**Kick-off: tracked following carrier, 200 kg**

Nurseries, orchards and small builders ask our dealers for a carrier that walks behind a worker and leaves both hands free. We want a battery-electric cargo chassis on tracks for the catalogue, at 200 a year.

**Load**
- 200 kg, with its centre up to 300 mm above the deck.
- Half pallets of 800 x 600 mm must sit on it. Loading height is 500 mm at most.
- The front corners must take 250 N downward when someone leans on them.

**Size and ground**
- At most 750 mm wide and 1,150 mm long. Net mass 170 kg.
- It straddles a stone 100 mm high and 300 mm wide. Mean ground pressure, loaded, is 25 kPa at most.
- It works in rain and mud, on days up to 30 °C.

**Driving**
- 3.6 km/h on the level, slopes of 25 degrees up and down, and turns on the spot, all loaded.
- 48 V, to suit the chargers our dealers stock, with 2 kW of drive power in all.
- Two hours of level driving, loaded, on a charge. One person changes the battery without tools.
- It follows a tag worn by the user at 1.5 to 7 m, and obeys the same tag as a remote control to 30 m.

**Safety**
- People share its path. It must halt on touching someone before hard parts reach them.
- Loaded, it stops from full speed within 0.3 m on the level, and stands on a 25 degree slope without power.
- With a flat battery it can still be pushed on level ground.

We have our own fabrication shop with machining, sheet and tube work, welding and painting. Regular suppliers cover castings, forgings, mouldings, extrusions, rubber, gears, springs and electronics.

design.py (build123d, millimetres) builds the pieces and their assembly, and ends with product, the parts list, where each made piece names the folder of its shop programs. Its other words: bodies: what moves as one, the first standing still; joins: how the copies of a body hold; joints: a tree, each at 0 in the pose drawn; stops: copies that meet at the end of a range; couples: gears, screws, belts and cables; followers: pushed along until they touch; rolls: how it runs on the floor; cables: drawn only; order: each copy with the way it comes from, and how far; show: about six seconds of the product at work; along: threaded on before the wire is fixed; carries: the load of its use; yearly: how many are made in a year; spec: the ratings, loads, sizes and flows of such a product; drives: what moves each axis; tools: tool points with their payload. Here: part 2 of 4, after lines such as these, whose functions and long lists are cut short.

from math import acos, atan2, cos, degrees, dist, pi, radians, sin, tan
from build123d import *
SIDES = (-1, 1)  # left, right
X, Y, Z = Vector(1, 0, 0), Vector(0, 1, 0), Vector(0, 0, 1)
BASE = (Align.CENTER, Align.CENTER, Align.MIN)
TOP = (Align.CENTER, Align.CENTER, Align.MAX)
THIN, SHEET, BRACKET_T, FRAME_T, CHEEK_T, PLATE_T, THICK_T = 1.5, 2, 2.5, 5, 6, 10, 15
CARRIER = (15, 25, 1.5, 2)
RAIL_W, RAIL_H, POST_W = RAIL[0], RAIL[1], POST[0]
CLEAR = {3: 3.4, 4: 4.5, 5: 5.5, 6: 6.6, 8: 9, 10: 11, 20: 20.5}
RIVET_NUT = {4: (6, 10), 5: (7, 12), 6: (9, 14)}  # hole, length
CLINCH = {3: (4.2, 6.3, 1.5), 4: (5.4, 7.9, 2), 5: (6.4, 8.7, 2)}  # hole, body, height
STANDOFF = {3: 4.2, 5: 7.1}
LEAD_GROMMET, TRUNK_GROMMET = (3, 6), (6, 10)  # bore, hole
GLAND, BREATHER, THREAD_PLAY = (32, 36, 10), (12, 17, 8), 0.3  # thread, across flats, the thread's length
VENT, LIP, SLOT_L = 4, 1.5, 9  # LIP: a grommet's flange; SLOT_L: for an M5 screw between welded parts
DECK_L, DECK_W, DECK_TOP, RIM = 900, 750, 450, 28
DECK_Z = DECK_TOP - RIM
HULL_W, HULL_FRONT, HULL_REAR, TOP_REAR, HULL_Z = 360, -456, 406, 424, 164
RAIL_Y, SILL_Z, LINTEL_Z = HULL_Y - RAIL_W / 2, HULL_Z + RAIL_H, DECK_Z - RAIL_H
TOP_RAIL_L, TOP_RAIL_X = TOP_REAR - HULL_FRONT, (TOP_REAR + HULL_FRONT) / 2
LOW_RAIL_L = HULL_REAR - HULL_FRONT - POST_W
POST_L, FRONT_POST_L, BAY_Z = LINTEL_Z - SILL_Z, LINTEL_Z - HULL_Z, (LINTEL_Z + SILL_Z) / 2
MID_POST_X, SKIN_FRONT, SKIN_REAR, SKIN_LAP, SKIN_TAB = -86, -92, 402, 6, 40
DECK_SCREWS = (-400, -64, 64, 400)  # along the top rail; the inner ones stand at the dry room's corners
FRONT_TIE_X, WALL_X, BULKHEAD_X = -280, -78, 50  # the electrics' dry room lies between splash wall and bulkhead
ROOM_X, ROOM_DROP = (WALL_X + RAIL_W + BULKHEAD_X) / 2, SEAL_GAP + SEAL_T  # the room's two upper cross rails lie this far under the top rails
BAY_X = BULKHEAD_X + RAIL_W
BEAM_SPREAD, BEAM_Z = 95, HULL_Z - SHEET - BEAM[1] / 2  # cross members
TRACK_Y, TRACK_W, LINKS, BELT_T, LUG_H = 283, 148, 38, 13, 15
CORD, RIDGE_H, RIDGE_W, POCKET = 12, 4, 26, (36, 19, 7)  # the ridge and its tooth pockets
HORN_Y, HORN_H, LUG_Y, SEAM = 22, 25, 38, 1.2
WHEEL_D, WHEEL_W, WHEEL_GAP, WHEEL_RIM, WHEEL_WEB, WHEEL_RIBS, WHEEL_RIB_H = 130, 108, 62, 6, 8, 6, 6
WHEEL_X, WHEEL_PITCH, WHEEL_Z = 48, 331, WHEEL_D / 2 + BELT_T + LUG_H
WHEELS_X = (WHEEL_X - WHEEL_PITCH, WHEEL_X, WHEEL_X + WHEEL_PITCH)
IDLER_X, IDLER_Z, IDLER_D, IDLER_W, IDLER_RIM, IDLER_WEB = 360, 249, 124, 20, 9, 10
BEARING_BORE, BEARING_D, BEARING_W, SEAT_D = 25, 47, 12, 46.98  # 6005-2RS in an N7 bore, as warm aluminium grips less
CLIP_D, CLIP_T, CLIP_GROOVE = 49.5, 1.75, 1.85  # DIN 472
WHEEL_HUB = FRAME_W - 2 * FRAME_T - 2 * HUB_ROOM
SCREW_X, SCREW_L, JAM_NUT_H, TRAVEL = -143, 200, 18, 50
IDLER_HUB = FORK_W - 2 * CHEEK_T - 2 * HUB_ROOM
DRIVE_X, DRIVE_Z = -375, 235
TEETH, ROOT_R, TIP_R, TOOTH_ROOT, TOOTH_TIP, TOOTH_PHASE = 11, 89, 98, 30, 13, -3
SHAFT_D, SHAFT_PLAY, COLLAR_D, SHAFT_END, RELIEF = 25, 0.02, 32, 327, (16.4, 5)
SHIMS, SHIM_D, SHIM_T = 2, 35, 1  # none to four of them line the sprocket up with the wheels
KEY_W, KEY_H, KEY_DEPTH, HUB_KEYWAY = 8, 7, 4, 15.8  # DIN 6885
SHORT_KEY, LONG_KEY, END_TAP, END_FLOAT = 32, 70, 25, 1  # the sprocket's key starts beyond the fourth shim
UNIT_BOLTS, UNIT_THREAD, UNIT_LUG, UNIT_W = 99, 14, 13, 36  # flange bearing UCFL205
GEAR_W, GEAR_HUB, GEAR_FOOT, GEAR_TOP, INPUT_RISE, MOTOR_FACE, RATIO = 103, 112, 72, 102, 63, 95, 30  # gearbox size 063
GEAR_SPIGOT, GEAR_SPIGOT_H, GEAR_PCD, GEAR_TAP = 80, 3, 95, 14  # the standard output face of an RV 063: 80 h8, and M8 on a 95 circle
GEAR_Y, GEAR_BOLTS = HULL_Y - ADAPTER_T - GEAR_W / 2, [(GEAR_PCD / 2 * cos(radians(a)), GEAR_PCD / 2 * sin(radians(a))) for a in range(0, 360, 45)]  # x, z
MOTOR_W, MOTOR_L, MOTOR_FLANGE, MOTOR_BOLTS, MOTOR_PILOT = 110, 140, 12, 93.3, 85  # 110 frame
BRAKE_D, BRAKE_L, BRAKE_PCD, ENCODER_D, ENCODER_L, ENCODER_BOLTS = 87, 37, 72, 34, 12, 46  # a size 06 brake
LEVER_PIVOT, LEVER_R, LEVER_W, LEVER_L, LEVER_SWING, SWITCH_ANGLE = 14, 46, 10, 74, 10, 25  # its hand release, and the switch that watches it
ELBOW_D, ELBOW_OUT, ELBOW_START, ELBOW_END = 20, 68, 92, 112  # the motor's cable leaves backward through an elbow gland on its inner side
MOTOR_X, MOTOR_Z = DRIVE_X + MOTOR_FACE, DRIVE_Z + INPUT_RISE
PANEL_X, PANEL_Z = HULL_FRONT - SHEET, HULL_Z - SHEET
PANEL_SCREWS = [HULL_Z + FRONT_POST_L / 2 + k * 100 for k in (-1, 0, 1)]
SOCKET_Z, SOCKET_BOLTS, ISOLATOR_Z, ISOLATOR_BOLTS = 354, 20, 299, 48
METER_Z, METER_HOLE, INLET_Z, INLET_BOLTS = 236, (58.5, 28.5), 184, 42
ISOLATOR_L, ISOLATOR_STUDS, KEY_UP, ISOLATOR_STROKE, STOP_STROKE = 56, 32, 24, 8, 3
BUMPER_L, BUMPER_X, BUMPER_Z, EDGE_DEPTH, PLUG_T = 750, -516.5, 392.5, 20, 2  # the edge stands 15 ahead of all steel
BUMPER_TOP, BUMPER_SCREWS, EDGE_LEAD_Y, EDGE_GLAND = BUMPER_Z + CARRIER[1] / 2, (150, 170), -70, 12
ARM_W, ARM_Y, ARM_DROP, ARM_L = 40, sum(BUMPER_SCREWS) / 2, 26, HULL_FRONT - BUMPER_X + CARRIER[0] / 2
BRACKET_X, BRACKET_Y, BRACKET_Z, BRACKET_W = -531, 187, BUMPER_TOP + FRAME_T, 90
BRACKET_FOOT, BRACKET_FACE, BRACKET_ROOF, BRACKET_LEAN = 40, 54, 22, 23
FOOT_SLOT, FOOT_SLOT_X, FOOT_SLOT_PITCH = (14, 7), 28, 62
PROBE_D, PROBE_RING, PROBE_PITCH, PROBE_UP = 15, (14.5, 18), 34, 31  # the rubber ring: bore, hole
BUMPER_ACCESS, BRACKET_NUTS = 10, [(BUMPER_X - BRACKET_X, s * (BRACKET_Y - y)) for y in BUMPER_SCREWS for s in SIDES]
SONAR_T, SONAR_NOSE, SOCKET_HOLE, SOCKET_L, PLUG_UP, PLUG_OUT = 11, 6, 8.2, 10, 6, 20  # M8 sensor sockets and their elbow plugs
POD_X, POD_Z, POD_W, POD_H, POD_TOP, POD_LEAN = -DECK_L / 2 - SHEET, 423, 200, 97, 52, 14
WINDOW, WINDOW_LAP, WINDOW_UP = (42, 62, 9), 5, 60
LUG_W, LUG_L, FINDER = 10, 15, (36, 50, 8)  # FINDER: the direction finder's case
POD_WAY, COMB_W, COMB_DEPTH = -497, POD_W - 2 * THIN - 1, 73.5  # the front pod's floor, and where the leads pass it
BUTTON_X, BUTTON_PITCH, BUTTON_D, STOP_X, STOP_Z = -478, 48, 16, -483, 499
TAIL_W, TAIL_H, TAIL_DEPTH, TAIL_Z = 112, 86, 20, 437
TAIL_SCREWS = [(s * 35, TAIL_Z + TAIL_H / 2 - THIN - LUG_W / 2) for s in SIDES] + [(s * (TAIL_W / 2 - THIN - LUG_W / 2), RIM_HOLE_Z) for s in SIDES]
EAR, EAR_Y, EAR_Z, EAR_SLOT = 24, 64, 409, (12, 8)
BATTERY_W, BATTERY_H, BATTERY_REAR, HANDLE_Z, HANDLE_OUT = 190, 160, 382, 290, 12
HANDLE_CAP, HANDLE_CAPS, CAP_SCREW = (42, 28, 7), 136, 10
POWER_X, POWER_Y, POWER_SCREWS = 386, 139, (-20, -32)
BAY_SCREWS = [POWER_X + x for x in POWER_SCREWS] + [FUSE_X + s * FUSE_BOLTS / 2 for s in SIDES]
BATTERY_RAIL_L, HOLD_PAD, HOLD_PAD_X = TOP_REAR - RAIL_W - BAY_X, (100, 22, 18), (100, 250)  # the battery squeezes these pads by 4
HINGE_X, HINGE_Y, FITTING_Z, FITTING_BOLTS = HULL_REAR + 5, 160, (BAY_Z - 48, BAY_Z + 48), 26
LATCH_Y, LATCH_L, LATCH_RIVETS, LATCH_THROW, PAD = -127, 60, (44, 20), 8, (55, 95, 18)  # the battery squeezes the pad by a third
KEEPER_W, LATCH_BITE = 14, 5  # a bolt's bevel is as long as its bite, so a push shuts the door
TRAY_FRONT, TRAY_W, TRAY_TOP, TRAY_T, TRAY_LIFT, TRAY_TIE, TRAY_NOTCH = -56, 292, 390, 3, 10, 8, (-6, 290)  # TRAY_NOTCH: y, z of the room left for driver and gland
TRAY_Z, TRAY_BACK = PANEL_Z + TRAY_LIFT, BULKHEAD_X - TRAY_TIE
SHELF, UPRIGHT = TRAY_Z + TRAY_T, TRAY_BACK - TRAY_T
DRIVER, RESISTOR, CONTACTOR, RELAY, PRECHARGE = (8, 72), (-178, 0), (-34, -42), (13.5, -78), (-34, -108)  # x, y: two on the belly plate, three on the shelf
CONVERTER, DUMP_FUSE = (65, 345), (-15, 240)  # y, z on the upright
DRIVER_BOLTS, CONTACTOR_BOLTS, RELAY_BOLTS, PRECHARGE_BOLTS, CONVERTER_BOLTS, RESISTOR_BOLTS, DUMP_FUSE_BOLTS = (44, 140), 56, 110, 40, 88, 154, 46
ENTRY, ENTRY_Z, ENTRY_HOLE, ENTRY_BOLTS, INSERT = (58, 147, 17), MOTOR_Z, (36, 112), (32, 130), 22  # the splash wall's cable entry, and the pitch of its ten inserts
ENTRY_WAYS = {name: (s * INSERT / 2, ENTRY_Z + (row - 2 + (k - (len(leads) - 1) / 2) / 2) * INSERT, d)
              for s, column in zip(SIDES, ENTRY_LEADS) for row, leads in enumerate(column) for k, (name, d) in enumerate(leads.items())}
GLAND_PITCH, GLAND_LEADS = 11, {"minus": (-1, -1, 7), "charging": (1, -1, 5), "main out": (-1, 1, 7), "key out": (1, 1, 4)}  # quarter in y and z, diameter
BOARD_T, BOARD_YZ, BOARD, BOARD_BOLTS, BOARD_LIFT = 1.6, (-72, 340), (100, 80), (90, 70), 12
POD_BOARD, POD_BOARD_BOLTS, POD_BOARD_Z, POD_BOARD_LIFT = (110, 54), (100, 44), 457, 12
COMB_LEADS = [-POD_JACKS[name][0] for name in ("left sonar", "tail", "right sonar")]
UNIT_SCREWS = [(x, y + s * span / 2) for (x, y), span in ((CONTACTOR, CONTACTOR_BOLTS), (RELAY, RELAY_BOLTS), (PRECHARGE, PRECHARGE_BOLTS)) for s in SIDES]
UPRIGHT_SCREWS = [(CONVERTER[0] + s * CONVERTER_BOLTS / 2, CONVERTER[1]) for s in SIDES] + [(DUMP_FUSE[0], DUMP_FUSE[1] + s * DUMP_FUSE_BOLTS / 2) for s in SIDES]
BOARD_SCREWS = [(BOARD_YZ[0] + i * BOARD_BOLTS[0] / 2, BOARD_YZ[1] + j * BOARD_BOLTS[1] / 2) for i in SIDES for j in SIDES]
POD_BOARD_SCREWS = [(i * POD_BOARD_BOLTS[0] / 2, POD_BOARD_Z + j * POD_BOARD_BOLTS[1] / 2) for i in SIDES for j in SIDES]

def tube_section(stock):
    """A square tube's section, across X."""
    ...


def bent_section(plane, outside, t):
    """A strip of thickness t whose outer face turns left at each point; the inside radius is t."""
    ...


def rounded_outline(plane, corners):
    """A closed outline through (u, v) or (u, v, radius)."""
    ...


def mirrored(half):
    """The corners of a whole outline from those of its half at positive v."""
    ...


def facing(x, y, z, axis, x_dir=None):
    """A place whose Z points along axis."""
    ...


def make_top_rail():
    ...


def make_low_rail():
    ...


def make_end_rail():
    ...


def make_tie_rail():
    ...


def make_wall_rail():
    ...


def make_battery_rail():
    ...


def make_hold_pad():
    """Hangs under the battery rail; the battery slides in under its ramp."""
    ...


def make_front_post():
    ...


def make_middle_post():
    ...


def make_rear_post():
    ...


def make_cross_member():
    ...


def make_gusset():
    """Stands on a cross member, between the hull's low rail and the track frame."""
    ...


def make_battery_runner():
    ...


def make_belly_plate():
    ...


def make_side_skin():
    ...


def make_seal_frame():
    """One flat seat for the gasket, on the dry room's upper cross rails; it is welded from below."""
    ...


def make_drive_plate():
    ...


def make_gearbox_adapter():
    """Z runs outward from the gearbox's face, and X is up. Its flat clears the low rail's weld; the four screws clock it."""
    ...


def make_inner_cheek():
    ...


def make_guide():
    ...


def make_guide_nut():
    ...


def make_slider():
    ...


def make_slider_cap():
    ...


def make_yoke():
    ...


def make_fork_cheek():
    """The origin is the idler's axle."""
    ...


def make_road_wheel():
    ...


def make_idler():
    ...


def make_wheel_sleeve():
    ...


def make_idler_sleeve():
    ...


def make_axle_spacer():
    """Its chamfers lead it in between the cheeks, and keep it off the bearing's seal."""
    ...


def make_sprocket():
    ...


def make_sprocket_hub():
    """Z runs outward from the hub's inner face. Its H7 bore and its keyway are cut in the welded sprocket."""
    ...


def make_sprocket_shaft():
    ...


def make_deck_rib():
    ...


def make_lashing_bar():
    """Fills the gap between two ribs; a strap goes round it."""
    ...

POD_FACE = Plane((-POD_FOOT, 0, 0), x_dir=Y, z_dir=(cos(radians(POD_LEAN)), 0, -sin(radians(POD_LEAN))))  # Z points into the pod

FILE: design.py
def make_rear_pod_back():
    foot, top = DECK_Z + 2 * SHEET + 1, TAIL_Z + TAIL_H / 2
    with BuildPart() as back:
        with BuildSketch():
            with Locations((0, (foot + top) / 2 - TAIL_Z)):
                RectangleRounded(TAIL_W, top - foot, 2)
            with Locations(*[(y, z - TAIL_Z) for y, z in TAIL_SCREWS]):
                Circle(CLEAR[4] / 2, mode=Mode.SUBTRACT)
        extrude(amount=SHEET)
    return back.part


def make_lead_comb():
    """The front pod's floor, welded to the pod plate. The leads are laid into its slots, so their plugs stay on; the slots drain it."""
    with BuildPart() as comb:
        with BuildSketch():
            add(rounded_outline(Plane.XY, mirrored([(0, COMB_W / 2), (-COMB_DEPTH, COMB_W / 2, 2)])))
            for places, (bore, hole) in ((COMB_LEADS, LEAD_GROMMET), ([0], TRUNK_GROMMET)):
                with Locations(*[(POD_WAY - POD_X, y) for y in places]):
                    Circle(hole / 2, mode=Mode.SUBTRACT)
                    Rectangle(COMB_DEPTH, bore, align=(Align.MAX, Align.CENTER), mode=Mode.SUBTRACT)
        extrude(amount=THIN)
    return comb.part


def make_pod_ear():
    with BuildPart() as ear:
        with BuildSketch():
            RectangleRounded(EAR, EAR, 2)
            SlotOverall(*EAR_SLOT, rotation=90, mode=Mode.SUBTRACT)
        extrude(amount=SHEET)
    return ear.part


def make_pod_lug():
    with BuildPart() as lug:
        Box(LUG_W, LUG_W, LUG_L, align=BASE)
        Hole(4 / 2)  # M4
    return lug.part


def make_window():
    with BuildPart() as window:
        with BuildSketch():
            RectangleRounded(WINDOW[0] + 2 * WINDOW_LAP, WINDOW[1] + WINDOW_LAP, WINDOW[2])
        extrude(amount=SHEET)
    return window.part


def make_bumper_arm():
    """The origin lies under the arm, on the hull's front face."""
    with BuildPart() as arm:
        extrude(bent_section(Plane.XZ, [(0, FRAME_T - ARM_DROP), (0, FRAME_T), (-ARM_L, FRAME_T)], FRAME_T), ARM_W / 2, both=True)
        with BuildSketch():  # slots take up the welded arms' scatter
            with Locations((BUMPER_X - HULL_FRONT, 0)), GridLocations(0, BUMPER_SCREWS[1] - BUMPER_SCREWS[0], 1, 2):
                SlotOverall(SLOT_L, CLEAR[5], rotation=90)
        extrude(amount=FRAME_T, mode=Mode.SUBTRACT)
    return arm.part


def make_bumper_carrier():
    with BuildPart() as carrier:
        extrude(tube_section(CARRIER), BUMPER_L / 2 - PLUG_T, both=True)
        with Locations(*[(s * y, 0, 0) for y in BUMPER_SCREWS for s in SIDES]):  # the screws' heads pass the lower wall and clamp the upper
            Hole(CLEAR[5] / 2)
            Cylinder(BUMPER_ACCESS / 2, CARRIER[1], align=TOP, mode=Mode.SUBTRACT)
        with Locations((EDGE_LEAD_Y, 0, 0)):  # for the safety edge's socket
            for hole, turn in ((SOCKET_HOLE, 90), (EDGE_GLAND, -90)):
                Cylinder(hole / 2, CARRIER[0], rotation=(turn, 0, 0), align=BASE, mode=Mode.SUBTRACT)
    return carrier.part


BRACKET_PLANE = Plane((0, 0, 0), x_dir=Y, z_dir=(cos(radians(BRACKET_LEAN)), 0, -sin(radians(BRACKET_LEAN))))  # its face; Z points back


def make_sensor_bracket():
    """The origin is the middle of its lower front edge; its foot has holes for either side."""
    crest, eave = [(p.X, p.Z) for p in (BRACKET_PLANE.from_local_coords((0, BRACKET_FACE, back)) for back in (0, BRACKET_ROOF))]
    with BuildPart() as bracket:
        extrude(bent_section(Plane.XZ, [eave, crest, (0, 0), (BRACKET_FOOT, 0)], BRACKET_T), BRACKET_W / 2, both=True)
        with BuildSketch(BRACKET_PLANE):
            with Locations((0, PROBE_UP)), GridLocations(PROBE_PITCH, 0, 2, 1):
                Circle(PROBE_RING[1] / 2)
        extrude(amount=BRACKET_T, mode=Mode.SUBTRACT)
        with Locations(*[(x, y, BRACKET_T) for x, y in BRACKET_NUTS]):
            Hole(CLINCH[5][0] / 2, BRACKET_T)
        with BuildSketch():
            with Locations((FOOT_SLOT_X, 0)), GridLocations(0, FOOT_SLOT_PITCH, 1, 2):
                SlotOverall(*FOOT_SLOT, rotation=90)
        extrude(amount=BRACKET_T, mode=Mode.SUBTRACT)
    return bracket.part


# ---------------------------------------------------------------- circuit boards

def make_board(size, holes):
    with BuildPart() as board:
        with BuildSketch():
            Rectangle(*size)
            with Locations(*holes):
                Circle(3.2 / 2, mode=Mode.SUBTRACT)
        extrude(amount=BOARD_T)
    return board.part


BOARD_HOLES = [(y - BOARD_YZ[0], z - BOARD_YZ[1]) for y, z in BOARD_SCREWS]
POD_BOARD_HOLES = [(y, z - POD_BOARD_Z) for y, z in POD_BOARD_SCREWS]


def make_control_board():
    return make_board(BOARD, BOARD_HOLES)


def make_pod_board():
    return make_board(POD_BOARD, POD_BOARD_HOLES)


# ---------------------------------------------------------------- bought: tracks

TRACK_WHEELS = [(DRIVE_X, DRIVE_Z, ROOT_R + RIDGE_H), (WHEELS_X[0], WHEEL_Z, WHEEL_D / 2), (WHEELS_X[2], WHEEL_Z, WHEEL_D / 2), (IDLER_X, IDLER_Z, IDLER_D / 2 + RIDGE_H)]


def track_wraps():
    """For each wheel that the track's inner face goes round: x, z, radius, and the angles at which it comes and leaves."""
    pairs = zip(TRACK_WHEELS, TRACK_WHEELS[1:] + TRACK_WHEELS[:1])
    leaves = [atan2(b[1] - a[1], b[0] - a[0]) - acos((a[2] - b[2]) / dist(a[:2], b[:2])) for a, b in pairs]
    return [(*wheel, comes, comes + (goes - comes) % (2 * pi)) for wheel, comes, goes in zip(TRACK_WHEELS, leaves[-1:] + leaves, leaves)]


def track_line(out):
    """The arcs and straights of the loop that lies this far outside the track's inner face."""
    arcs = [Edge.make_circle(r + out, Plane((x, z, 0)), degrees(comes), degrees(goes)) for x, z, r, comes, goes in track_wraps()]
    return Wire([edge for a, b in zip(arcs, arcs[1:] + arcs[:1]) for edge in (a, Edge.make_line(a @ 1, b @ 0))])


def track_places(shift):
    """A place on the inner face for each link, shift links on from a tooth: X along the track, Z outward."""
    cord, (_, _, r, comes, _) = track_line(CORD), track_wraps()[0]
    tooth = (radians(TOOTH_PHASE) - comes) % (2 * pi / TEETH) + 2 * pi / TEETH
    spots = [(tooth * (r + CORD) / cord.length + (k + shift) / LINKS) % 1 for k in range(LINKS)]
    return [Plane(cord @ u - (cord % u).cross(Z) * CORD, x_dir=cord % u, z_dir=(cord % u).cross(Z)).location for u in spots]


def make_tread_lug():
    """A scooped block with a bone-shaped top; Y runs toward the track's edge."""
    levels = [(-5, [(0, -35), (23, -31), (28, -2), (24, 31), (0, 35)]), (6, [(0, -30), (17, -26), (15, -3), (18, 23), (0, 28)]), (LUG_H, [(0, -24), (11, -22), (5, -4), (11, 14), (0, 17)])]
    with BuildPart() as lug:
        for height, half in levels:
            with BuildSketch(Plane.XY.offset(BELT_T + height)):
                with BuildLine():
                    Spline(*half, *[(-x, y) for x, y in half[-2:0:-1]], periodic=True)
                make_face()
        loft()
    return lug.part


def make_guide_horn():
    with BuildPart() as horn:
        with BuildSketch(Plane.XY.offset(3)):
            Rectangle(36, 14)
        with BuildSketch(Plane.XY.offset(-HORN_H)):
            Rectangle(15, 9)
        loft(ruled=True)
    return horn.part


def make_track():
    """Rubber track 148 x 60 x 38, seen from the side."""
    lug, horn = make_tread_lug(), make_guide_horn()
    with BuildPart() as track:
        extrude(Face(track_line(BELT_T), [track_line(0)]), TRACK_W / 2, both=True)
        fillet(track.edges().group_by(Axis.Z)[0] + track.edges().group_by(Axis.Z)[-1], 2)
        seam = Face(track_line(BELT_T / 2 + SEAM / 2), [track_line(BELT_T / 2 - SEAM / 2)])  # the mould's parting line, along both edges
        for s in SIDES:
            extrude(Pos(0, 0, s * TRACK_W / 2) * seam, SEAM / 2, dir=Z * -s, mode=Mode.SUBTRACT)
        extrude(Face(track_line(BELT_T + 1), [track_line(BELT_T - SEAM)]), SEAM, both=True, mode=Mode.SUBTRACT)  # and between the two rows of lugs
        extrude(Face(track_line(1), [track_line(-RIDGE_H)]), RIDGE_W / 2, both=True)
        with Locations(*[place * Pos(0, 0, POCKET[2]) for place in track_places(0)]):
            Box(*POCKET[:2], POCKET[2] + 2 * RIDGE_H, align=TOP, mode=Mode.SUBTRACT)
        with Locations(*[place * Pos(0, s * HORN_Y, 0) for place in track_places(0.5) for s in SIDES]):
            add(horn)
        with Locations(*[place * Rot(0, 0, turn) * Pos(0, LUG_Y, 0) for shift, turn in ((0.5, 0), (0, 180)) for place in track_places(shift)]):
            add(lug)
        Box(2 * DECK_L, LUG_H, TRACK_W, align=(Align.CENTER, Align.MAX, Align.CENTER), mode=Mode.SUBTRACT)  # the lugs flatten on the floor
    return track.part


# ---------------------------------------------------------------- bought: drives

def make_ring(bore, outside, width):
    with BuildPart() as ring:
        Cylinder(outside / 2, width, align=BASE)
        Hole(bore / 2)
    return ring.part


def make_gearbox_case():
    """A helical-hypoid gearbox with the outside of an RV 063, alike on both sides; the origin is the middle of its hollow shaft."""
    along = Plane((0, 0, INPUT_RISE), x_dir=Y, z_dir=X)
    with BuildPart() as case:
        with BuildSketch(Plane.XZ):
            with Locations((0, (GEAR_TOP - GEAR_FOOT) / 2)):
                RectangleRounded(2 * GEAR_FOOT, GEAR_TOP + GEAR_FOOT, 12)
        extrude(amount=GEAR_W / 2, both=True)
        with Locations(*[(0, s * GEAR_W / 2, z) for s in SIDES for z in (64, 78, 92)]):  # cooling ribs
            Box(116, 12, 9, mode=Mode.SUBTRACT)
        Cylinder(GEAR_SPIGOT / 2 - 0.01, GEAR_W + 2 * GEAR_SPIGOT_H, rotation=(90, 0, 0))
        with Locations(*[facing(x, s * GEAR_W / 2, z, Y * s) for s in SIDES for x, z in GEAR_BOLTS]):
            Hole(8 / 2, GEAR_TAP)
        with BuildSketch(along):
            Circle(38)
        extrude(amount=MOTOR_FACE)
        with BuildSketch(along.offset(MOTOR_FACE)):
            RectangleRounded(MOTOR_W, MOTOR_W, 8)
            with GridLocations(MOTOR_BOLTS, MOTOR_BOLTS, 2, 2):
                Circle(8 / 2, mode=Mode.SUBTRACT)
        extrude(amount=-GEAR_TAP)
        for radius, length in ((54, 44), (20.05, 2 * GEAR_W)):
            Cylinder(radius, length, rotation=(90, 0, 0), mode=Mode.SUBTRACT)
        for radius, start, end in ((12.55, -60, 0), (22, -42, 48), (16.05, 0, MOTOR_FACE), (MOTOR_PILOT / 2, MOTOR_FACE - 3.5, MOTOR_FACE)):
            with BuildSketch(along.offset(start)):
                Circle(radius)
            extrude(amount=end - start, mode=Mode.SUBTRACT)
    return case.part


def make_gearbox_output():
    with BuildPart() as wheel:
        Cylinder(20, GEAR_HUB)
        Cylinder(49.5, 26)
        Cylinder(26, 43.8)
        Hole(SHAFT_D / 2)
        Box(HUB_KEYWAY, KEY_W, GEAR_HUB, align=(Align.MIN, Align.CENTER, Align.CENTER), mode=Mode.SUBTRACT)
    return wheel.part


def make_gearbox_input():
    """Both stages' pinions are drawn as one shaft: simplified. Z runs toward the motor from above the output's axis."""
    with BuildPart() as shaft:
        revolve(rounded_outline(Plane.XZ, [(0, -59.9), (12.5, -59.9), (12.5, -30), (13, -30), (13, 30), (16, 40), (20, 40), (20, 47.9), (16, 47.9), (16, 90), (9.5, 90), (9.5, 53), (0, 53)]), Axis.Z)
        with Locations((0, 0, 53)):
            Box(12.3, 6, 37, align=(Align.MIN, Align.CENTER, Align.MIN), mode=Mode.SUBTRACT)
    return shaft.part


def make_motor_housing():
    """Z runs back from the flange's face."""
    with BuildPart() as housing:
        with BuildSketch():
            RectangleRounded(MOTOR_W, MOTOR_W, 8)
            with GridLocations(MOTOR_BOLTS, MOTOR_BOLTS, 2, 2):
                Circle(CLEAR[8] / 2, mode=Mode.SUBTRACT)
        extrude(amount=MOTOR_FLANGE)
        Cylinder(MOTOR_PILOT / 2 - 0.01, 3, align=TOP)
        with BuildSketch(Plane.XY.offset(MOTOR_FLANGE)):
            Rectangle(MOTOR_W, MOTOR_W)
            with GridLocations(MOTOR_W, MOTOR_W, 2, 2):
                RectangleRounded(36, 36, 8, mode=Mode.SUBTRACT)
            with PolarLocations(MOTOR_W / 2, 4), GridLocations(0, 10, 1, 7):  # fins
                Rectangle(10, 5, mode=Mode.SUBTRACT)
        extrude(amount=MOTOR_L - MOTOR_FLANGE)
        with Locations((0, -ELBOW_OUT, ELBOW_START)):
            Sphere(ELBOW_D / 2 - 1)
            Cylinder(ELBOW_D / 2 - 2, ELBOW_OUT - 40, rotation=(-90, 0, 0), align=BASE)
            Cylinder(ELBOW_D / 2, ELBOW_END - ELBOW_START, align=BASE)
        with Locations((0, 0, MOTOR_L / 2)):
            Cylinder(46, MOTOR_L - 2 * MOTOR_FLANGE, mode=Mode.SUBTRACT)
        Hole(10.05)
        with Locations((0, 0, MOTOR_L)), PolarLocations(BRAKE_PCD / 2, 3, start_angle=60):
            Hole(4 / 2, 10)
    return housing.part


def make_motor_stator():
    with BuildPart() as stator:
        revolve(rounded_outline(Plane.XZ, [(30, 18, 3), (44, 18, 3), (44, 30), (46, 30), (46, 110), (44, 110), (44, 122, 3), (30, 122, 3), (30, 110), (26, 110), (26, 30), (30, 30)]), Axis.Z)
    return stator.part


def make_motor_rotor():
    end = MOTOR_L + BRAKE_L + ENCODER_L - 3
    with BuildPart() as rotor:
        revolve(rounded_outline(Plane.XZ, [(0, -40), (8.5, -40), (9.49, -39), (9.49, -3), (10, -3), (10, 12.1), (13, 12.1), (13, 30), (25, 30), (25, 110), (13, 110), (13, 127.9), (10, 127.9),
                                           (10, MOTOR_L), (7, MOTOR_L), (7, MOTOR_L + BRAKE_L), (4, MOTOR_L + BRAKE_L), (4, end), (0, end)]), Axis.Z)
        with BuildSketch(Plane.YZ.offset(6)):  # the 6 x 6 key comes fitted
            with Locations((0, -22)):
                SlotOverall(30, 5.98, rotation=90)
        extrude(amount=6)
        with Locations((6, 0, MOTOR_L)):  # a flat drives the brake's disc
            Box(2, 14, BRAKE_L, align=(Align.MIN, Align.CENTER, Align.MIN), mode=Mode.SUBTRACT)
    return rotor.part


def make_brake_magnet():
    """Its hand release lies toward Y, on two pivots and between two stop lugs."""
    with BuildPart() as brake:
        Cylinder(BRAKE_D / 2, BRAKE_L, align=BASE)
        with Locations((0, 0, LEVER_PIVOT)):
            Cylinder(4.5, 2 * LEVER_R - 0.6, rotation=(0, 90, 0))
            Cylinder(2.5, 2 * LEVER_R + 6, rotation=(0, 90, 0))
        for swing, side, align in ((0, -1, TOP), (LEVER_SWING, 1, BASE)):
            with Locations(Pos(0, 0, LEVER_PIVOT) * Rot(swing, 0, 0) * Pos(0, LEVER_R - 1, side * LEVER_W / 2)):
                Box(8, 8, 4, align=align)
        with Locations((0, 0, 4)):
            Cylinder(30.5, 8.2, align=BASE, mode=Mode.SUBTRACT)
        Hole(14)
        with PolarLocations(BRAKE_PCD / 2, 3, start_angle=60):
            Hole(CLEAR[4] / 2)
        with Locations((0, 0, BRAKE_L)), GridLocations(ENCODER_BOLTS, 0, 2, 1):
            Hole(3 / 2, 8)
    return brake.part


def make_brake_lever():
    """A yoke with a handle; the origin is the middle of its pivots."""
    with BuildPart() as lever:
        with BuildSketch():
            Circle(LEVER_R + 3)
            Circle(LEVER_R, mode=Mode.SUBTRACT)
            split(bisect_by=Plane.XZ, keep=Keep.BOTTOM)
            with GridLocations(2 * LEVER_R + 3, 0, 2, 1):
                Rectangle(3, LEVER_W)
        extrude(amount=LEVER_W / 2, both=True)
        with Locations(facing(0, LEVER_R + 2, 0, Y)):
            Cylinder(4, LEVER_L - LEVER_R - 2, align=BASE)
        Cylinder(2.55, 2 * LEVER_L, rotation=(0, 90, 0), mode=Mode.SUBTRACT)
    return lever.part


def make_release_switch():
    """It sits on the brake's rim, and the lever at rest holds its plunger in. The origin is the brake's."""
    reach = LEVER_PIVOT - LEVER_W / 2
    with BuildPart() as switch:
        with BuildSketch(Plane.XY.offset(1)):
            with Locations((0, LEVER_R)):
                Rectangle(13, 10)
            Circle(BRAKE_D / 2, mode=Mode.SUBTRACT)
        extrude(amount=reach - 2)
        with Locations((0, LEVER_R + 1.5, reach)):
            Cylinder(1, 1, align=TOP)
    return switch.part


def make_brake_disc():
    with BuildPart() as disc:
        Cylinder(12, 18, align=BASE)
        with Locations((0, 0, 4.1)):
            Cylinder(30, 8, align=BASE)
        with BuildSketch():
            Circle(7)
            with Locations((7, 0)):
                Rectangle(2, 14, mode=Mode.SUBTRACT)
        extrude(amount=18, mode=Mode.SUBTRACT)
    return disc.part


def make_encoder_body():
    with BuildPart() as encoder:
        Cylinder(ENCODER_D / 2, ENCODER_L, align=BASE)
        with BuildSketch():
            SlotCenterToCenter(ENCODER_BOLTS, 8)
            with GridLocations(ENCODER_BOLTS, 0, 2, 1):
                Circle(CLEAR[3] / 2, mode=Mode.SUBTRACT)
        extrude(amount=2)
        Cylinder(7.1, ENCODER_L - 2, align=BASE, mode=Mode.SUBTRACT)
        with Locations((0, 0, 5)):
            Cylinder(14.5, 3, mode=Mode.SUBTRACT)
    return encoder.part


def make_encoder_disc():
    with BuildPart() as disc:
        Cylinder(7, ENCODER_L - 4, align=BASE)
        with Locations((0, 0, 5)):
            Cylinder(13, 1)
        Hole(4)
    return disc.part


def make_bearing_housing():
    """UCFL205, with its lugs along Y."""
    with BuildPart() as housing:
        with BuildSketch():
            add(rounded_outline(Plane.XY, [(36.6, 0, 33.9), (0, 91, 15.5), (-36.6, 0, 33.9), (0, -91, 15.5)]))  # 130 x 68
        extrude(amount=UNIT_LUG)
        Cylinder(33, 27, align=BASE)
        Hole(17.05)
        with GridLocations(0, UNIT_BOLTS, 1, 2):
            Hole(8)
    return housing.part


def make_key(length):
    with BuildPart() as key:
        with BuildSketch(Plane.YZ.offset(SHAFT_D / 2 - KEY_DEPTH)):
            SlotOverall(length, KEY_W, rotation=90)
        extrude(amount=KEY_H)
    return key.part


def make_circlip():
    with BuildPart() as clip:
        add(make_ring(42, CLIP_D, CLIP_T))
        with Locations((CLIP_D / 2, 0, 0)):
            Box(12, 12, 2 * CLIP_T + 1, mode=Mode.SUBTRACT)
    return clip.part


# ---------------------------------------------------------------- bought: fasteners

HEX = {10: (16, 6.4), 20: (30, 12.5)}  # across flats, head
BLIND_TAP = 6
WHEEL_BOLT, IDLER_BOLT = (180, 52), (120, 46)  # ISO 4014: length, thread


def make_hexagon(flats, height, bore=0):
    corner = flats / 2 / cos(pi / 6)
    bevel = (corner - flats / 2) * 0.8
    with BuildPart() as hexagon:
        with BuildSketch():
            RegularPolygon(corner, 6)
        extrude(amount=height)
        revolve(rounded_outline(Plane.XZ, [(bore / 2, 0), (flats / 2 - 0.1, 0), (corner + 0.1, bevel), (corner + 0.1, height - bevel), (flats / 2 - 0.1, height), (bore / 2, height)]), Axis.Z, mode=Mode.INTERSECT)
    return hexagon.part


def make_hex_bolt(d, length, plain=0):
    with BuildPart() as bolt:
        add(make_hexagon(*HEX[d]))
        Cylinder(d / 2 - 0.02 * bool(plain), length, align=TOP)
        chamfer(bolt.edges().sort_by(Axis.Z)[0], 0.6)
    return bolt.part


def make_lock_nut():
    with BuildPart() as nut:
        add(make_hexagon(30, 18, 20))
        revolve(rounded_outline(Plane.XZ, [(10, 18), (14.1, 18), (14.1, 24, 2), (10, 24)]), Axis.Z)
    return nut.part


def make_cap_screw(d, length):
    head = {3: 5.5, 4: 7, 5: 8.5, 8: 13, 14: 21}[d]
    with BuildPart() as screw:
        Cylinder(head / 2, d, align=BASE)
        chamfer(screw.edges().sort_by(Axis.Z)[-1], d / 10)
        Cylinder(d / 2, length, align=TOP)
        with BuildSketch(Plane.XY.offset(d)):
            RegularPolygon(0.4 * d, 6, major_radius=False)
        extrude(amount=-0.55 * d, mode=Mode.SUBTRACT)
    return screw.part


def make_button_screw(d, length):
    r, high = {3: 2.85, 4: 3.8, 5: 4.75, 6: 5.25}[d], 0.55 * d
    with BuildPart() as screw:
        with BuildSketch(Plane.XZ):
            with BuildLine():
                Polyline((0.4 * d, high), (0, high), (0, -length), (d / 2, -length), (d / 2, 0), (r, 0), (r, 0.15 * high))
                RadiusArc((r, 0.15 * high), (0.4 * d, high), -r * 1.2)
            make_face()
        revolve(axis=Axis.Z)
        with BuildSketch(Plane.XY.offset(high)):
            RegularPolygon(0.3 * d, 6, major_radius=False)
        extrude(amount=-0.6 * high, mode=Mode.SUBTRACT)
    return screw.part


def make_clinch_nut(d):
    hole, body, high = CLINCH[d]
    with BuildPart() as nut:
        Cylinder(body / 2, high, align=BASE)
        Cylinder(hole / 2, 0.9, align=TOP)
        Hole(d / 2)
    return nut.part


def make_blind_standoff(length):
    """Its closed end lies flush in the pod's wall, and keeps the rain out."""
    with BuildPart() as standoff:
        Cylinder(STANDOFF[3] / 2 + 0.02, length, align=BASE)
        with Locations((0, 0, length)):
            Hole(3 / 2, BLIND_TAP)
    return standoff.part


def make_rivet():
    with BuildPart() as rivet:
        revolve(rounded_outline(Plane.XZ, [(0, -5.8), (2.6, -5.4, 1), (2.6, -4), (1.5, -4), (1.5, 0), (2.6, 0), (2.6, 1.4, 1), (0, 1.8)]), Axis.Z)
    return rivet.part


def make_grommet(bore, hole, wall=SHEET):
    with BuildPart() as grommet:
        revolve(rounded_outline(Plane.XZ, mirrored([(hole / 2, wall / 2), (hole / 2 + 1, wall / 2), (hole / 2 + 1, wall / 2 + LIP, 1), (bore / 2, wall / 2 + LIP)])), Axis.Z)
    return grommet.part


# ---------------------------------------------------------------- bought: door fittings (X to the right, Y up, Z backward)

def make_hinge_leaf():
    """On the post; the origin lies on the post's face, under the pin."""
    with BuildPart() as leaf:
        with Locations((RAIL_Y - HINGE_Y + 2, 0, 0)):
            Box(14, 40, 2, align=BASE)
        with GridLocations(0, 30, 1, 2):
            with Locations((3, 0, 0)):
                Box(6, 10, 3, align=BASE)
            with Locations((0, 0, HINGE_X - HULL_REAR)):
                Cylinder(4, 10, rotation=(90, 0, 0))
        with Locations((0, 0, HINGE_X - HULL_REAR)):
            Cylinder(2, 40, rotation=(90, 0, 0))
        with Locations((RAIL_Y - HINGE_Y, 0, 0)), GridLocations(0, FITTING_BOLTS, 1, 2):
            Hole(CLEAR[4] / 2)
    return leaf.part


def make_hinge_flap():
    with BuildPart() as flap:
        with Locations((0, 0, SHEET)):
            Box(24, 19.8, 2, align=(Align.MAX, Align.CENTER, Align.MIN))
        with Locations((0, 0, HINGE_X - HULL_REAR)):
            Cylinder(4, 19.8, rotation=(90, 0, 0))
            Cylinder(2.04, 20, rotation=(90, 0, 0), mode=Mode.SUBTRACT)
    return flap.part


def make_latch_case():
    with BuildPart() as case:
        with BuildSketch():
            RectangleRounded(LATCH_L, 29, 3)
            with GridLocations(*LATCH_RIVETS, 2, 2):
                Circle(3.2 / 2, mode=Mode.SUBTRACT)
        extrude(amount=2)
        Box(LATCH_L, 13, 10, align=BASE)
        with Locations((-2, 0, 2)):
            Box(LATCH_L, 10.2, 6.2, align=BASE, mode=Mode.SUBTRACT)
        with Locations((LATCH_THROW / 2 - 4, 0, 8)):
            Box(LATCH_THROW + 5, 5.2, 4, align=BASE, mode=Mode.SUBTRACT)
    return case.part


def make_latch_bolt():
    with BuildPart() as bolt:
        with Locations((2, 0, 2.1)):
            Box(2 + LATCH_Y + RAIL_Y - KEEPER_W / 2 + LATCH_BITE, 10, 6, align=(Align.MAX, Align.CENTER, Align.MIN))
        chamfer(bolt.edges().filter_by(Axis.Y).group_by(Axis.X)[0].sort_by(Axis.Z)[0], LATCH_BITE)
        with Locations((-4, 0, 8)):
            Cylinder(2.5, 8, align=BASE)
    return bolt.part


def make_keeper():
    with BuildPart() as keeper:
        with BuildSketch():
            SlotCenterToCenter(FITTING_BOLTS, 12, rotation=90)
            with GridLocations(0, FITTING_BOLTS, 1, 2):
                Circle(CLEAR[4] / 2, mode=Mode.SUBTRACT)
        extrude(amount=2)
        Box(KEEPER_W, 15, 12.3, align=BASE)
        fillet(keeper.edges().filter_by(Axis.X).group_by(Axis.Z)[-1], 3)
        with Locations(Pos(KEEPER_W / 2, 0, 12.3) * Rot(0, 45, 0)):  # the striker's ramp
            Box(4, 15, 2, mode=Mode.SUBTRACT)
        Box(KEEPER_W, 11, 10.3, align=BASE, mode=Mode.SUBTRACT)
    return keeper.part


# ---------------------------------------------------------------- bought: electrics

def make_battery():
    """The origin is the middle of its lower rear edge."""
    length, rear = BATTERY_REAR - BULKHEAD_X, (Align.MAX, Align.CENTER, Align.MIN)
    with BuildPart() as battery:
        Box(length, BATTERY_W, BATTERY_H, align=rear)
        fillet(battery.edges().filter_by(Axis.X), 6)
        with Locations((0, 0, BATTERY_H - 18)):  # a step for the outlet
            Box(24, BATTERY_W, 18, align=rear, mode=Mode.SUBTRACT)
            with Locations((-2, -8, 0)):
                Box(22, 44, 16, align=rear)
        extrude(rounded_outline(Plane.XZ, [(0, 50), (6, 60), (6, 106), (0, 112)]), BATTERY_W / 2, both=True)
        with Locations((0, 5, 22)):  # the charge display
            Box(3, 68, 34)
            Box(3, 60, 26, align=(Align.MIN, Align.CENTER, Align.CENTER), mode=Mode.SUBTRACT)
            with Locations((0, -16, 10)):  # its button
                Cylinder(2, 3, rotation=(0, 90, 0))
        with Locations(facing(6, 0, HANDLE_Z - SILL_Z, X, Y)):  # the strap handle
            Box(HANDLE_CAPS - HANDLE_CAP[0], 18, HANDLE_OUT - 6, align=BASE)
            with GridLocations(HANDLE_CAPS, 0, 2, 1):
                Hole(5 / 2, CAP_SCREW + 2)
    return battery.part


def make_handle_cap():
    """The bright end cap of the battery's strap, with its screw."""
    with BuildPart() as cap:
        Box(*HANDLE_CAP, align=BASE)
        fillet(cap.edges().group_by(Axis.Z)[-1], 2)
        Cylinder(5 / 2, CAP_SCREW, align=TOP)  # M5
        with Locations((0, 0, HANDLE_CAP[2])):
            Hole(7, 2.5)
            Cylinder(4.5, 2.5, align=TOP)
            Box(5, 1, 3, mode=Mode.SUBTRACT)
            Box(1, 5, 3, mode=Mode.SUBTRACT)
    return cap.part

def make_power_socket():
    with BuildPart() as socket:
        Box(26, 38, 20, align=BASE)
        with BuildSketch():
            with Locations((-24, 0)):
                Rectangle(26, 10)
            with Locations(*[(x, 0) for x in POWER_SCREWS]):
                Circle(CLEAR[4] / 2, mode=Mode.SUBTRACT)
        extrude(amount=3)
        with Locations((0, 0, 6)):
            Box(16, 30, 14, align=BASE, mode=Mode.SUBTRACT)
    return socket.part


def make_power_plug():
    with BuildPart() as plug:
        Box(16.04, 30.04, 14, align=TOP)
        Box(22, 36, 10, align=BASE)
        with Locations((0, 0, 10)):
            Box(28, 40, 4, align=BASE)
    return plug.part


STUD_H = 8
DRIVER_CASE = (76, 128, 44)
DRIVER_STUDS = {"left phases": (-27, -44), "right phases": (-27, -22), "resistor": (-12, -56), "plus": (4, -56), "control": (22, -56),
                "left encoder": (4, -34), "right encoder": (4, -16), "bus": (22, -34), "minus": (4, 54.5)}
CONTACTOR_CASE, CONTACTOR_STUDS = (44, 42, 54), [(-8, -10), (-8, 10), (12, 0)]  # in, out, coil and mirror contact
RELAY_CASE, RELAY_LEADS = (99, 45, 114.5), ("right brake", "left brake", "stop", "supply", "coil", "board", "thermal")  # the driver's lead leaves at its end
RELAY_STUDS = [((k - 3) * 14, -15.5) for k in range(len(RELAY_LEADS))]
PRECHARGE_CASE, PRECHARGE_STUDS = (28, 16, 15), [(-9, 0), (9, 0)]
CONVERTER_CASE, CONVERTER_STUDS = (74, 60, 30), [(20, -12), (20, 18), (-20, 18)]  # 48 V; 24 V to the control board and to the relay
RESISTOR_CASE, DUMP_FUSE_CASE, DUMP_FUSE_STUDS = (135, 60, 30), (32, 16, 22), [(8.5, 0), (-8.5, 0)]  # the resistor's leads leave at its left end
FUSE_PORTS = {"minus": (-8, 10), "charging": (8, 10), "main out": (-8, 26), "key out": (8, 26)}  # y, z in its front end; the battery's leads enter at the rear


def make_driver():
    """It sheds its heat through its flat base."""
    with BuildPart() as driver:
        with BuildSketch():
            RectangleRounded(DRIVER_CASE[0], DRIVER_BOLTS[1] + 10, 3)
            with GridLocations(*DRIVER_BOLTS, 2, 2):
                Circle(CLEAR[4] / 2, mode=Mode.SUBTRACT)
        extrude(amount=3)
        Box(*DRIVER_CASE, align=BASE)
        for name, (x, y) in DRIVER_STUDS.items():
            with Locations((x, y, DRIVER_CASE[2])):
                Box(*(16, 18) if "phases" in name else (12, 12), STUD_H, align=BASE)
    return driver.part


def make_cable_entry():
    """A split frame: the leads are laid into its rubber inserts with their plugs on, and are sealed and gripped there."""
    with BuildPart() as entry:
        with BuildSketch():
            RectangleRounded(*ENTRY[:2], 6)
            with GridLocations(*ENTRY_BOLTS, 2, 2):
                Circle(CLEAR[5] / 2, mode=Mode.SUBTRACT)
            for y, z, d in ENTRY_WAYS.values():
                with Locations((-y, z - ENTRY_Z)):
                    Circle(d / 2, mode=Mode.SUBTRACT)
        extrude(amount=ENTRY[2])
    return entry.part


def make_power_gland():
    """It closes round the four leads, each in a hole of its own size."""
    d, flats, length = GLAND
    with BuildPart() as gland:
        add(make_hexagon(flats, 6))
        revolve(rounded_outline(Plane.XZ, [(0, -length), (d / 2, -length), (d / 2, 20, 3), (0, 20)]), Axis.Z)
        for y, z, lead in GLAND_LEADS.values():
            with Locations((y * GLAND_PITCH / 2, z * GLAND_PITCH / 2)):
                Hole(lead / 2)
    return gland.part


def make_breather():
    """Its labyrinth and filter let air and condensate out, and no spray in; they are left undrawn"""
    d, flats, length = BREATHER
    with BuildPart() as breather:
        add(make_hexagon(flats, 7))
        Cylinder(d / 2, length, align=TOP)
    return breather.part


def make_finder():
    """Z points into the pod from the face that holds its two antennas."""
    with BuildPart() as finder:
        with BuildSketch():
            RectangleRounded(*FINDER[:2], 4)
        extrude(amount=FINDER[2])
    return finder.part


def make_footed_unit(span, body, studs):
    """A case (length, width, height) on a foot with two screw holes, with terminals (x, y) on top."""
    with BuildPart() as unit:
        with BuildSketch():
            SlotCenterToCenter(span, 11)
            with GridLocations(span, 0, 2, 1):
                Circle(CLEAR[4] / 2, mode=Mode.SUBTRACT)
        extrude(amount=3)
        with BuildSketch():
            RectangleRounded(*body[:2], 4)
        extrude(amount=body[2])
        for x, y in studs:
            with Locations((x, y, body[2])):
                Cylinder(4, STUD_H, align=BASE)
    return unit.part


def make_isolator():
    """Panel switches have Z out of the panel, from the face that they bear on."""
    with BuildPart() as isolator:
        with BuildSketch():
            RectangleRounded(60, 68, 6)
        extrude(amount=-ISOLATOR_L)
        Cylinder(12, 4, align=BASE)
        revolve(rounded_outline(Plane.XZ, [(0, 4), (10.05, 4), (10.05, -16), (13, -16), (13, -20 - ISOLATOR_STROKE), (0, -20 - ISOLATOR_STROKE)]), Axis.Z, mode=Mode.SUBTRACT)
        with GridLocations(0, ISOLATOR_BOLTS, 1, 2):
            Hole(5 / 2, 12)
        with Locations((0, 0, -ISOLATOR_L)):
            with GridLocations(ISOLATOR_STUDS, 0, 2, 1):
                Cylinder(5, 12, align=TOP)
            with Locations((0, KEY_UP)):  # the sealed auxiliary contact
                Box(32, 12, 10, align=TOP)
    return isolator.part


def make_terminal_boot():
    """Z runs back from the isolator."""
    with BuildPart() as boot:
        revolve(rounded_outline(Plane.XZ, [(4.9, 0), (9, 0), (9, 16, 2), (5.5, 24), (3.5, 24), (3.5, 14), (4.9, 14)]), Axis.Z)
    return boot.part


def make_isolator_plunger():
    with BuildPart() as plunger:
        revolve(rounded_outline(Plane.XZ, [(0, -20), (12.5, -20), (12.5, -16), (10, -16), (10, 14), (4, 14), (4, 30), (0, 30)]), Axis.Z)
    return plunger.part


def make_isolator_knob():
    with BuildPart() as knob:
        revolve(rounded_outline(Plane.XZ, [(4, 14), (13, 14), (14, 32, 3), (28, 34, 2), (27.5, 51, 5), (0, 53), (0, 31), (4, 31)]), Axis.Z)
    return knob.part


def make_meter():
    with BuildPart() as meter:
        Box(61, 33, 2, align=BASE)
        end = METER_HOLE[0] / 2 - 0.2
        Box(2 * end, METER_HOLE[1] - 0.4, 12, align=TOP)
        with GridLocations(2 * end, 0, 2, 1):
            Box(6, 10, 10, align=TOP, mode=Mode.SUBTRACT)
        catch = [(-1.2, -11), (0, -11), (0, -6), (0.8, -SHEET), (0, -SHEET), (0, -0.4), (-1.2, -0.4)]  # snaps behind the panel
        for s in SIDES:
            extrude(rounded_outline(Plane.XZ, [(s * (end + x), z) for x, z in catch]), 4, both=True)
        with Locations((0, 1, 2)):
            Box(38, 14, 2, mode=Mode.SUBTRACT)
        with Locations((0, -11, 2), (12, -11, 2)):
            Cylinder(3, 1)
    return meter.part


def make_display(width, height):
    with BuildPart() as display:
        Box(width, height, 0.8, align=BASE)
    return display.part


def make_charging_inlet():
    with BuildPart() as inlet:
        with BuildSketch():
            add(rounded_outline(Plane.XY, [(31, 0, 5), (0, 19, 14), (-31, 0, 5), (0, -19, 14)]))
            with GridLocations(INLET_BOLTS, 0, 2, 1):
                Circle(CLEAR[3] / 2, mode=Mode.SUBTRACT)
        extrude(amount=2)
        Cylinder(11.8, 24, align=TOP)
        Cylinder(14.5, 9, align=BASE)
        fillet(inlet.edges().sort_by(Axis.Z)[-1], 2)
        with Locations((0, 14, 5)):  # the cap's hinge
            Cylinder(3, 22, rotation=(0, 90, 0))
    return inlet.part


def make_round_socket():
    with BuildPart() as socket:
        with BuildSketch():
            RectangleRounded(27, 27, 3)
            with GridLocations(SOCKET_BOLTS, SOCKET_BOLTS, 2, 2):
                Circle(CLEAR[3] / 2, mode=Mode.SUBTRACT)
        extrude(amount=2)
        Cylinder(8, 24)
    return socket.part


def make_round_plug():
    with BuildPart() as plug:
        revolve(rounded_outline(Plane.XZ, [(8, 4), (10, 4), (10, 16), (8, 17), (8, 30), (6.5, 33), (6.5, 40), (0, 40), (0, 12), (8, 12)]), Axis.Z)
        with Locations((0, 0, 20), (0, 0, 26)):  # the shell's grip rings
            Torus(8, 0.6, mode=Mode.SUBTRACT)
        with Locations((0, 0, 37)):  # the cable clamp and its two screws
            Box(8, 21, 5)
            with GridLocations(0, 16, 1, 2):
                Cylinder(2, 11, rotation=(0, 90, 0))
    return plug.part


def make_push_button():
    with BuildPart() as button:
        revolve(rounded_outline(Plane.XZ, [(0, -22), (8, -22), (8, 0), (12, 0), (11, 1.5), (8.5, 1.5), (8.5, 1), (8, 1), (8, 1.5), (0, 1.5)]), Axis.Z)
    return button.part


def make_stop_switch():
    with BuildPart() as switch:
        Cylinder(8, 28, align=TOP)
        Cylinder(10, 7 - STOP_STROKE, align=BASE)
        revolve(rounded_outline(Plane.XZ, [(0, 7), (5.05, 7), (5.05, -8), (6.5, -8), (6.5, -10 - STOP_STROKE), (0, -10 - STOP_STROKE)]), Axis.Z, mode=Mode.SUBTRACT)
    return switch.part


def make_stop_knob():
    with BuildPart() as knob:
        revolve(rounded_outline(Plane.XZ, [(0, -10), (6, -10), (6, -8), (5, -8), (5, 7), (11.5, 7), (11.5, 13), (9.5, 14), (9.5, 17), (12.5, 18), (12.5, 27, 2.5), (0, 28)]), Axis.Z)
    return knob.part


def make_sonar():
    """Z points back from the face that lies on the rubber rings."""
    with BuildPart() as sonar:
        with BuildSketch():
            RectangleRounded(64, 24, 5)
        extrude(amount=SONAR_T)
        with BuildSketch(Plane.XY.offset(7)):
            SlotOverall(92, 12)
            with GridLocations(80, 0, 2, 1):
                Circle(3, mode=Mode.SUBTRACT)
        extrude(amount=3)
        with GridLocations(PROBE_PITCH, 0, 2, 1):
            Cylinder(PROBE_D / 2, BRACKET_T + 2 * LIP, align=TOP)
        Cylinder(8 / 2, SONAR_T + SONAR_NOSE, align=BASE)  # its M8 socket
    return sonar.part


def make_edge_socket():
    """Z runs back from the inside of the carrier's rear wall."""
    with BuildPart() as socket:
        Cylinder(5.5, 2, align=TOP)
        Cylinder(8 / 2, SOCKET_L, align=BASE)
    return socket.part


def make_sensor_plug():
    """An elbow plug; the origin is the end of its socket, and its lead leaves toward X."""
    with BuildPart() as plug:
        revolve(rounded_outline(Plane.XZ, [(4, -5), (5, -5), (5, PLUG_UP + 5, 2), (0, PLUG_UP + 5), (0, 0), (4, 0)]), Axis.Z)
        with Locations(facing(0, 0, PLUG_UP, X)):
            Cone(4, 3, PLUG_OUT, align=BASE)
    return plug.part


def make_safety_edge():
    half = CARRIER[1] / 2 + 0.5
    with BuildPart() as edge:
        extrude(rounded_outline(Plane.XZ, mirrored([(0, half), (-EDGE_DEPTH, half, 12)])), BUMPER_L / 2, both=True)
        extrude(rounded_outline(Plane.XZ, mirrored([(-4, half - 4), (4 - EDGE_DEPTH, half - 4, 6)])), BUMPER_L / 2 - 3, both=True, mode=Mode.SUBTRACT)
        with Locations(*[facing(-EDGE_DEPTH / 2, s * BUMPER_L / 2, 0, Y * s) for s in SIDES]):  # a dimple in each end cap
            Hole(3, 0.8)
    return edge.part


def make_tube_plug():
    width, height, wall, corner = CARRIER
    with BuildPart() as plug:
        with BuildSketch():
            RectangleRounded(width, height, corner)
        extrude(amount=PLUG_T)
        with Locations((0, 0, PLUG_T)):
            Hole(3, 0.8)
        with BuildSketch():
            RectangleRounded(width - 2 * wall - 3, height - 2 * wall - 3, 1)
        extrude(amount=-12)
        with BuildSketch(*[Plane.XY.offset(-depth) for depth in (3, 6, 9)]):  # its ribs are 0.5 larger until the tube bends them over
            RectangleRounded(width - 2 * wall + 0.08, height - 2 * wall + 0.08, corner - wall + 0.04)
        extrude(amount=-1)
    return plug.part


# ---------------------------------------------------------------- assembly

AXLES = [(x, s, WHEEL_Z, WHEEL_HUB) for s in SIDES for x in WHEELS_X] + [(IDLER_X, s, IDLER_Z, IDLER_HUB) for s in SIDES]  # x, side, z, hub length
FITTING_SCREWS = [(s * RAIL_Y, z + k * FITTING_BOLTS / 2) for s in SIDES for z in FITTING_Z for k in SIDES]
SOCKET_SCREWS = [(i * SOCKET_BOLTS / 2, SOCKET_Z + j * SOCKET_BOLTS / 2) for i in SIDES for j in SIDES] + [(s * INLET_BOLTS / 2, INLET_Z) for s in SIDES]
DECK_RIM = DECK_L / 2
BOARD_PLACE = facing(TRAY_BACK - BOARD_LIFT, *BOARD_YZ, -X, -Y)
POD_BOARD_PLACE = facing(-DECK_RIM - POD_BOARD_LIFT, 0, POD_BOARD_Z, -X, -Y)
CONTACTOR_PLACE, RELAY_PLACE, PRECHARGE_PLACE = (Pos(*spot, SHELF) * Rot(0, 0, -90) for spot in (CONTACTOR, RELAY, PRECHARGE))
CONVERTER_PLACE, DUMP_FUSE_PLACE, DRIVER_PLACE = facing(UPRIGHT, *CONVERTER, -X, -Y), facing(UPRIGHT, *DUMP_FUSE, -X, Z), Pos(*DRIVER, HULL_Z)
WINDOW_PLACES = [Pos(POD_X, 0, POD_Z) * POD_FACE.location * Pos(0, WINDOW_UP, THIN), facing(DECK_RIM + TAIL_DEPTH - THIN, 0, TAIL_Z, -X, -Y)]
EDGE_SOCKET_PLACE = facing(BUMPER_X + CARRIER[0] / 2 - CARRIER[2], EDGE_LEAD_Y, BUMPER_Z, X, Y)
SONAR_PLACES = [Pos(BRACKET_X, s * BRACKET_Y, BRACKET_Z) * BRACKET_PLANE.location * Pos(0, PROBE_UP, BRACKET_T + LIP) for s in SIDES]
PLUG_PLACES = [p * Pos(0, 0, SONAR_T + SONAR_NOSE) * Rot(0, 0, 90 + 90 * s) for s, p in zip(SIDES, SONAR_PLACES)] + [EDGE_SOCKET_PLACE * Pos(0, 0, SOCKET_L)]


def upright(x, y, z):
    """For a piece that is drawn as seen from the left."""
    return facing(x, y, z, -Y, X)


def on_shaft(s, y):
    """On a sprocket's axis, pointing outward, with the keys up."""
    return facing(DRIVE_X, s * y, DRIVE_Z, Y * s, Z)


def on_motor(s, x):
    """On a motor's axis, pointing back, with Y outward."""
    return facing(x, s * GEAR_Y, MOTOR_Z, X, Z * -s)


def on_axle(axle, out, way=1):
    """On a wheel's axis, this far outward from the track's middle."""
    x, s, z, _ = axle
    return facing(x, s * (TRACK_Y + out), z, Y * s * way, X)


def forward(x, y, z):
    return facing(x, y, z, -X, -Y)


def backward(x, y, z):
    return facing(x, y, z, X, Y)


if __name__ == "__main__":
    top_rail, low_rail, end_rail, tie_rail = make_top_rail(), make_low_rail(), make_end_rail(), make_tie_rail()
    front_post, middle_post, rear_post, cross_member = make_front_post(), make_middle_post(), make_rear_post(), make_cross_member()
    runner, skin, drive_plate, arm = make_battery_runner(), make_side_skin(), make_drive_plate(), make_bumper_arm()
    inner_cheek, gusset, wall_rail, hold_pad, adapter = make_inner_cheek(), make_gusset(), make_wall_rail(), make_hold_pad(), make_gearbox_adapter()
    guide, guide_nut, slider, slider_cap, yoke, cheek = make_guide(), make_guide_nut(), make_slider(), make_slider_cap(), make_yoke(), make_fork_cheek()
    road_wheel, idler, wheel_sleeve, idler_sleeve, spacer = make_road_wheel(), make_idler(), make_wheel_sleeve(), make_idler_sleeve(), make_axle_spacer()
    sprocket, hub, shaft, track = make_sprocket(), make_sprocket_hub(), make_sprocket_shaft(), make_track()
    rib, lashing_bar, lug, ear, window, bracket = make_deck_rib(), make_lashing_bar(), make_pod_lug(), make_pod_ear(), make_window(), make_sensor_bracket()
    inner_ring, outer_ring, circlip = make_ring(BEARING_BORE, 32, BEARING_W), make_ring(32.6, BEARING_D, BEARING_W), make_circlip()
    wheel_bolt, idler_bolt, tension_screw, end_bolt = make_hex_bolt(20, WHEEL_BOLT[0], True), make_hex_bolt(20, IDLER_BOLT[0], True), make_hex_bolt(20, SCREW_L), make_hex_bolt(10, 20)
    lock_nut, jam_nut, axle_washer, end_washer, lug_washer = make_lock_nut(), make_hexagon(30, JAM_NUT_H, 20), make_ring(21, 37, 3), make_ring(10.5, 30, 2.5), make_ring(14.2, 24.1, 3)
    gear_case, gear_input, gear_output, gear_washer, shim = make_gearbox_case(), make_gearbox_input(), make_gearbox_output(), make_ring(8.4, 16, 1.6), make_ring(SHAFT_D, SHIM_D, SHIM_T)
    housing, stator, rotor = make_motor_housing(), make_motor_stator(), make_motor_rotor()
    magnet, brake_disc, lever, encoder, encoder_disc = make_brake_magnet(), make_brake_disc(), make_brake_lever(), make_encoder_body(), make_encoder_disc()
    release_switch = make_release_switch()
    unit_housing, unit_ring, long_key, short_key = make_bearing_housing(), make_ring(SHAFT_D, 34, 34), make_key(LONG_KEY), make_key(SHORT_KEY)
    cap = {size: make_cap_screw(*size) for size in ((3, 8), (4, 10), (4, 12), (4, 45), (5, 25), (8, 25), (8, 55), (14, 30))}
    button = {size: make_button_screw(*size) for size in ((3, 6), (4, 10), (5, 10), (5, 12), (6, 16))}
    rivet_nut = {d: make_ring(d, *RIVET_NUT[d]) for d in RIVET_NUT}
    clinch = {d: make_clinch_nut(d) for d in CLINCH}
    standoff = {(d, length): make_ring(d, STANDOFF[d], length) for d, length in ((5, TRAY_LIFT), (5, TRAY_TIE), (3, BOARD_LIFT))}
    pod_standoff, finder, sensor_plug, boot, handle_cap = make_blind_standoff(POD_BOARD_LIFT), make_finder(), make_sensor_plug(), make_terminal_boot(), make_handle_cap()
    leaf, flap, latch_case, latch_bolt, keeper, rivet = make_hinge_leaf(), make_hinge_flap(), make_latch_case(), make_latch_bolt(), make_keeper(), make_rivet()
    push_button, panel_nut, sonar = make_push_button(), make_hexagon(19, 3, BUTTON_D), make_sonar()
    lead_grommet, sensor_ring, tube_plug = make_grommet(*LEAD_GROMMET, THIN), make_grommet(*PROBE_RING, BRACKET_T), make_tube_plug()
    upper, lower, door_face = LINTEL_Z + RAIL_H / 2, HULL_Z + RAIL_H / 2, HULL_REAR + SHEET
    deck_screws = [(TOP_RAIL_X + x, s * RAIL_Y) for s in SIDES for x in DECK_SCREWS]
    bumper_screws = [s * y for s in SIDES for y in BUMPER_SCREWS]
    tail_lugs = [(DECK_RIM - SHEET * (z > DECK_TOP), y, z) for y, z in TAIL_SCREWS]
    board_posts = [BOARD_PLACE * Pos(*p) for p in BOARD_HOLES] + [POD_BOARD_PLACE * Pos(*p) for p in POD_BOARD_HOLES]
    unit_seats = [(Pos(x, y, SHELF), TRAY_T) for x, y in UNIT_SCREWS] + [(forward(UPRIGHT, y, z), TRAY_T) for y, z in UPRIGHT_SCREWS]
    unit_seats += [(Pos(x, POWER_Y, SILL_Z), SHEET) for x in BAY_SCREWS]
    stop_place = facing(STOP_X, -POD_W / 2, STOP_Z, -Y, X)
    button_places = [Pos(BUTTON_X, k * BUTTON_PITCH, POD_Z + POD_H) for k in (-1, 0, 1)]

    assembly = Compound(children=[
        Pos(0, 0, PANEL_Z) * make_belly_plate(),  # Belly plate-1
        *[Pos(HULL_REAR - LOW_RAIL_L / 2, s * RAIL_Y, lower) * Rot(90 + 90 * s, 0, 0) * low_rail for s in SIDES],  # Low rail
        *[Pos(TOP_RAIL_X, s * RAIL_Y, upper) * Rot(0, 0, 90 + 90 * s) * top_rail for s in SIDES],  # Top rail
        Pos(HULL_REAR - RAIL_W / 2, 0, lower) * Rot(0, 0, 90) * end_rail,  # End rail-1
        Pos(HULL_FRONT + RAIL_W / 2, 0, upper) * Rot(0, 0, -90) * end_rail,  # End rail-2
        Pos(TOP_REAR - RAIL_W / 2, 0, upper) * Rot(0, 0, 90) * end_rail,  # End rail-3
        *[Pos(x, 0, z) * Rot(0, 0, 90) * tie_rail for x, z in ((FRONT_TIE_X, lower), (BULKHEAD_X + RAIL_W / 2, lower), (BULKHEAD_X + RAIL_W / 2, upper - ROOM_DROP))],  # Tie rail
        *[Pos(WALL_X + RAIL_W / 2, 0, z) * Rot(0, 0, 90) * wall_rail for z in (lower, upper - ROOM_DROP)],  # Wall rail
        Pos(ROOM_X, 0, DECK_Z - ROOM_DROP) * make_seal_frame(),  # Seal frame-1
        Pos(BAY_X + BATTERY_RAIL_L / 2, 0, upper) * make_battery_rail(),  # Battery rail-1
        *[facing(HULL_FRONT + POST_W / 2, s * RAIL_Y, PANEL_SCREWS[1], -X, Z) * front_post for s in SIDES],  # Front post
        *[facing(MID_POST_X, s * RAIL_Y, BAY_Z, X, Z) * middle_post for s in SIDES],  # Middle post
        *[facing(HULL_REAR - RAIL_H / 2, s * RAIL_Y, BAY_Z, X, Z) * rear_post for s in SIDES],  # Rear post
        *[Pos(WHEEL_X + k * BEAM_SPREAD, 0, BEAM_Z) * Rot(0, 0, 90) * cross_member for k in SIDES],  # Cross member
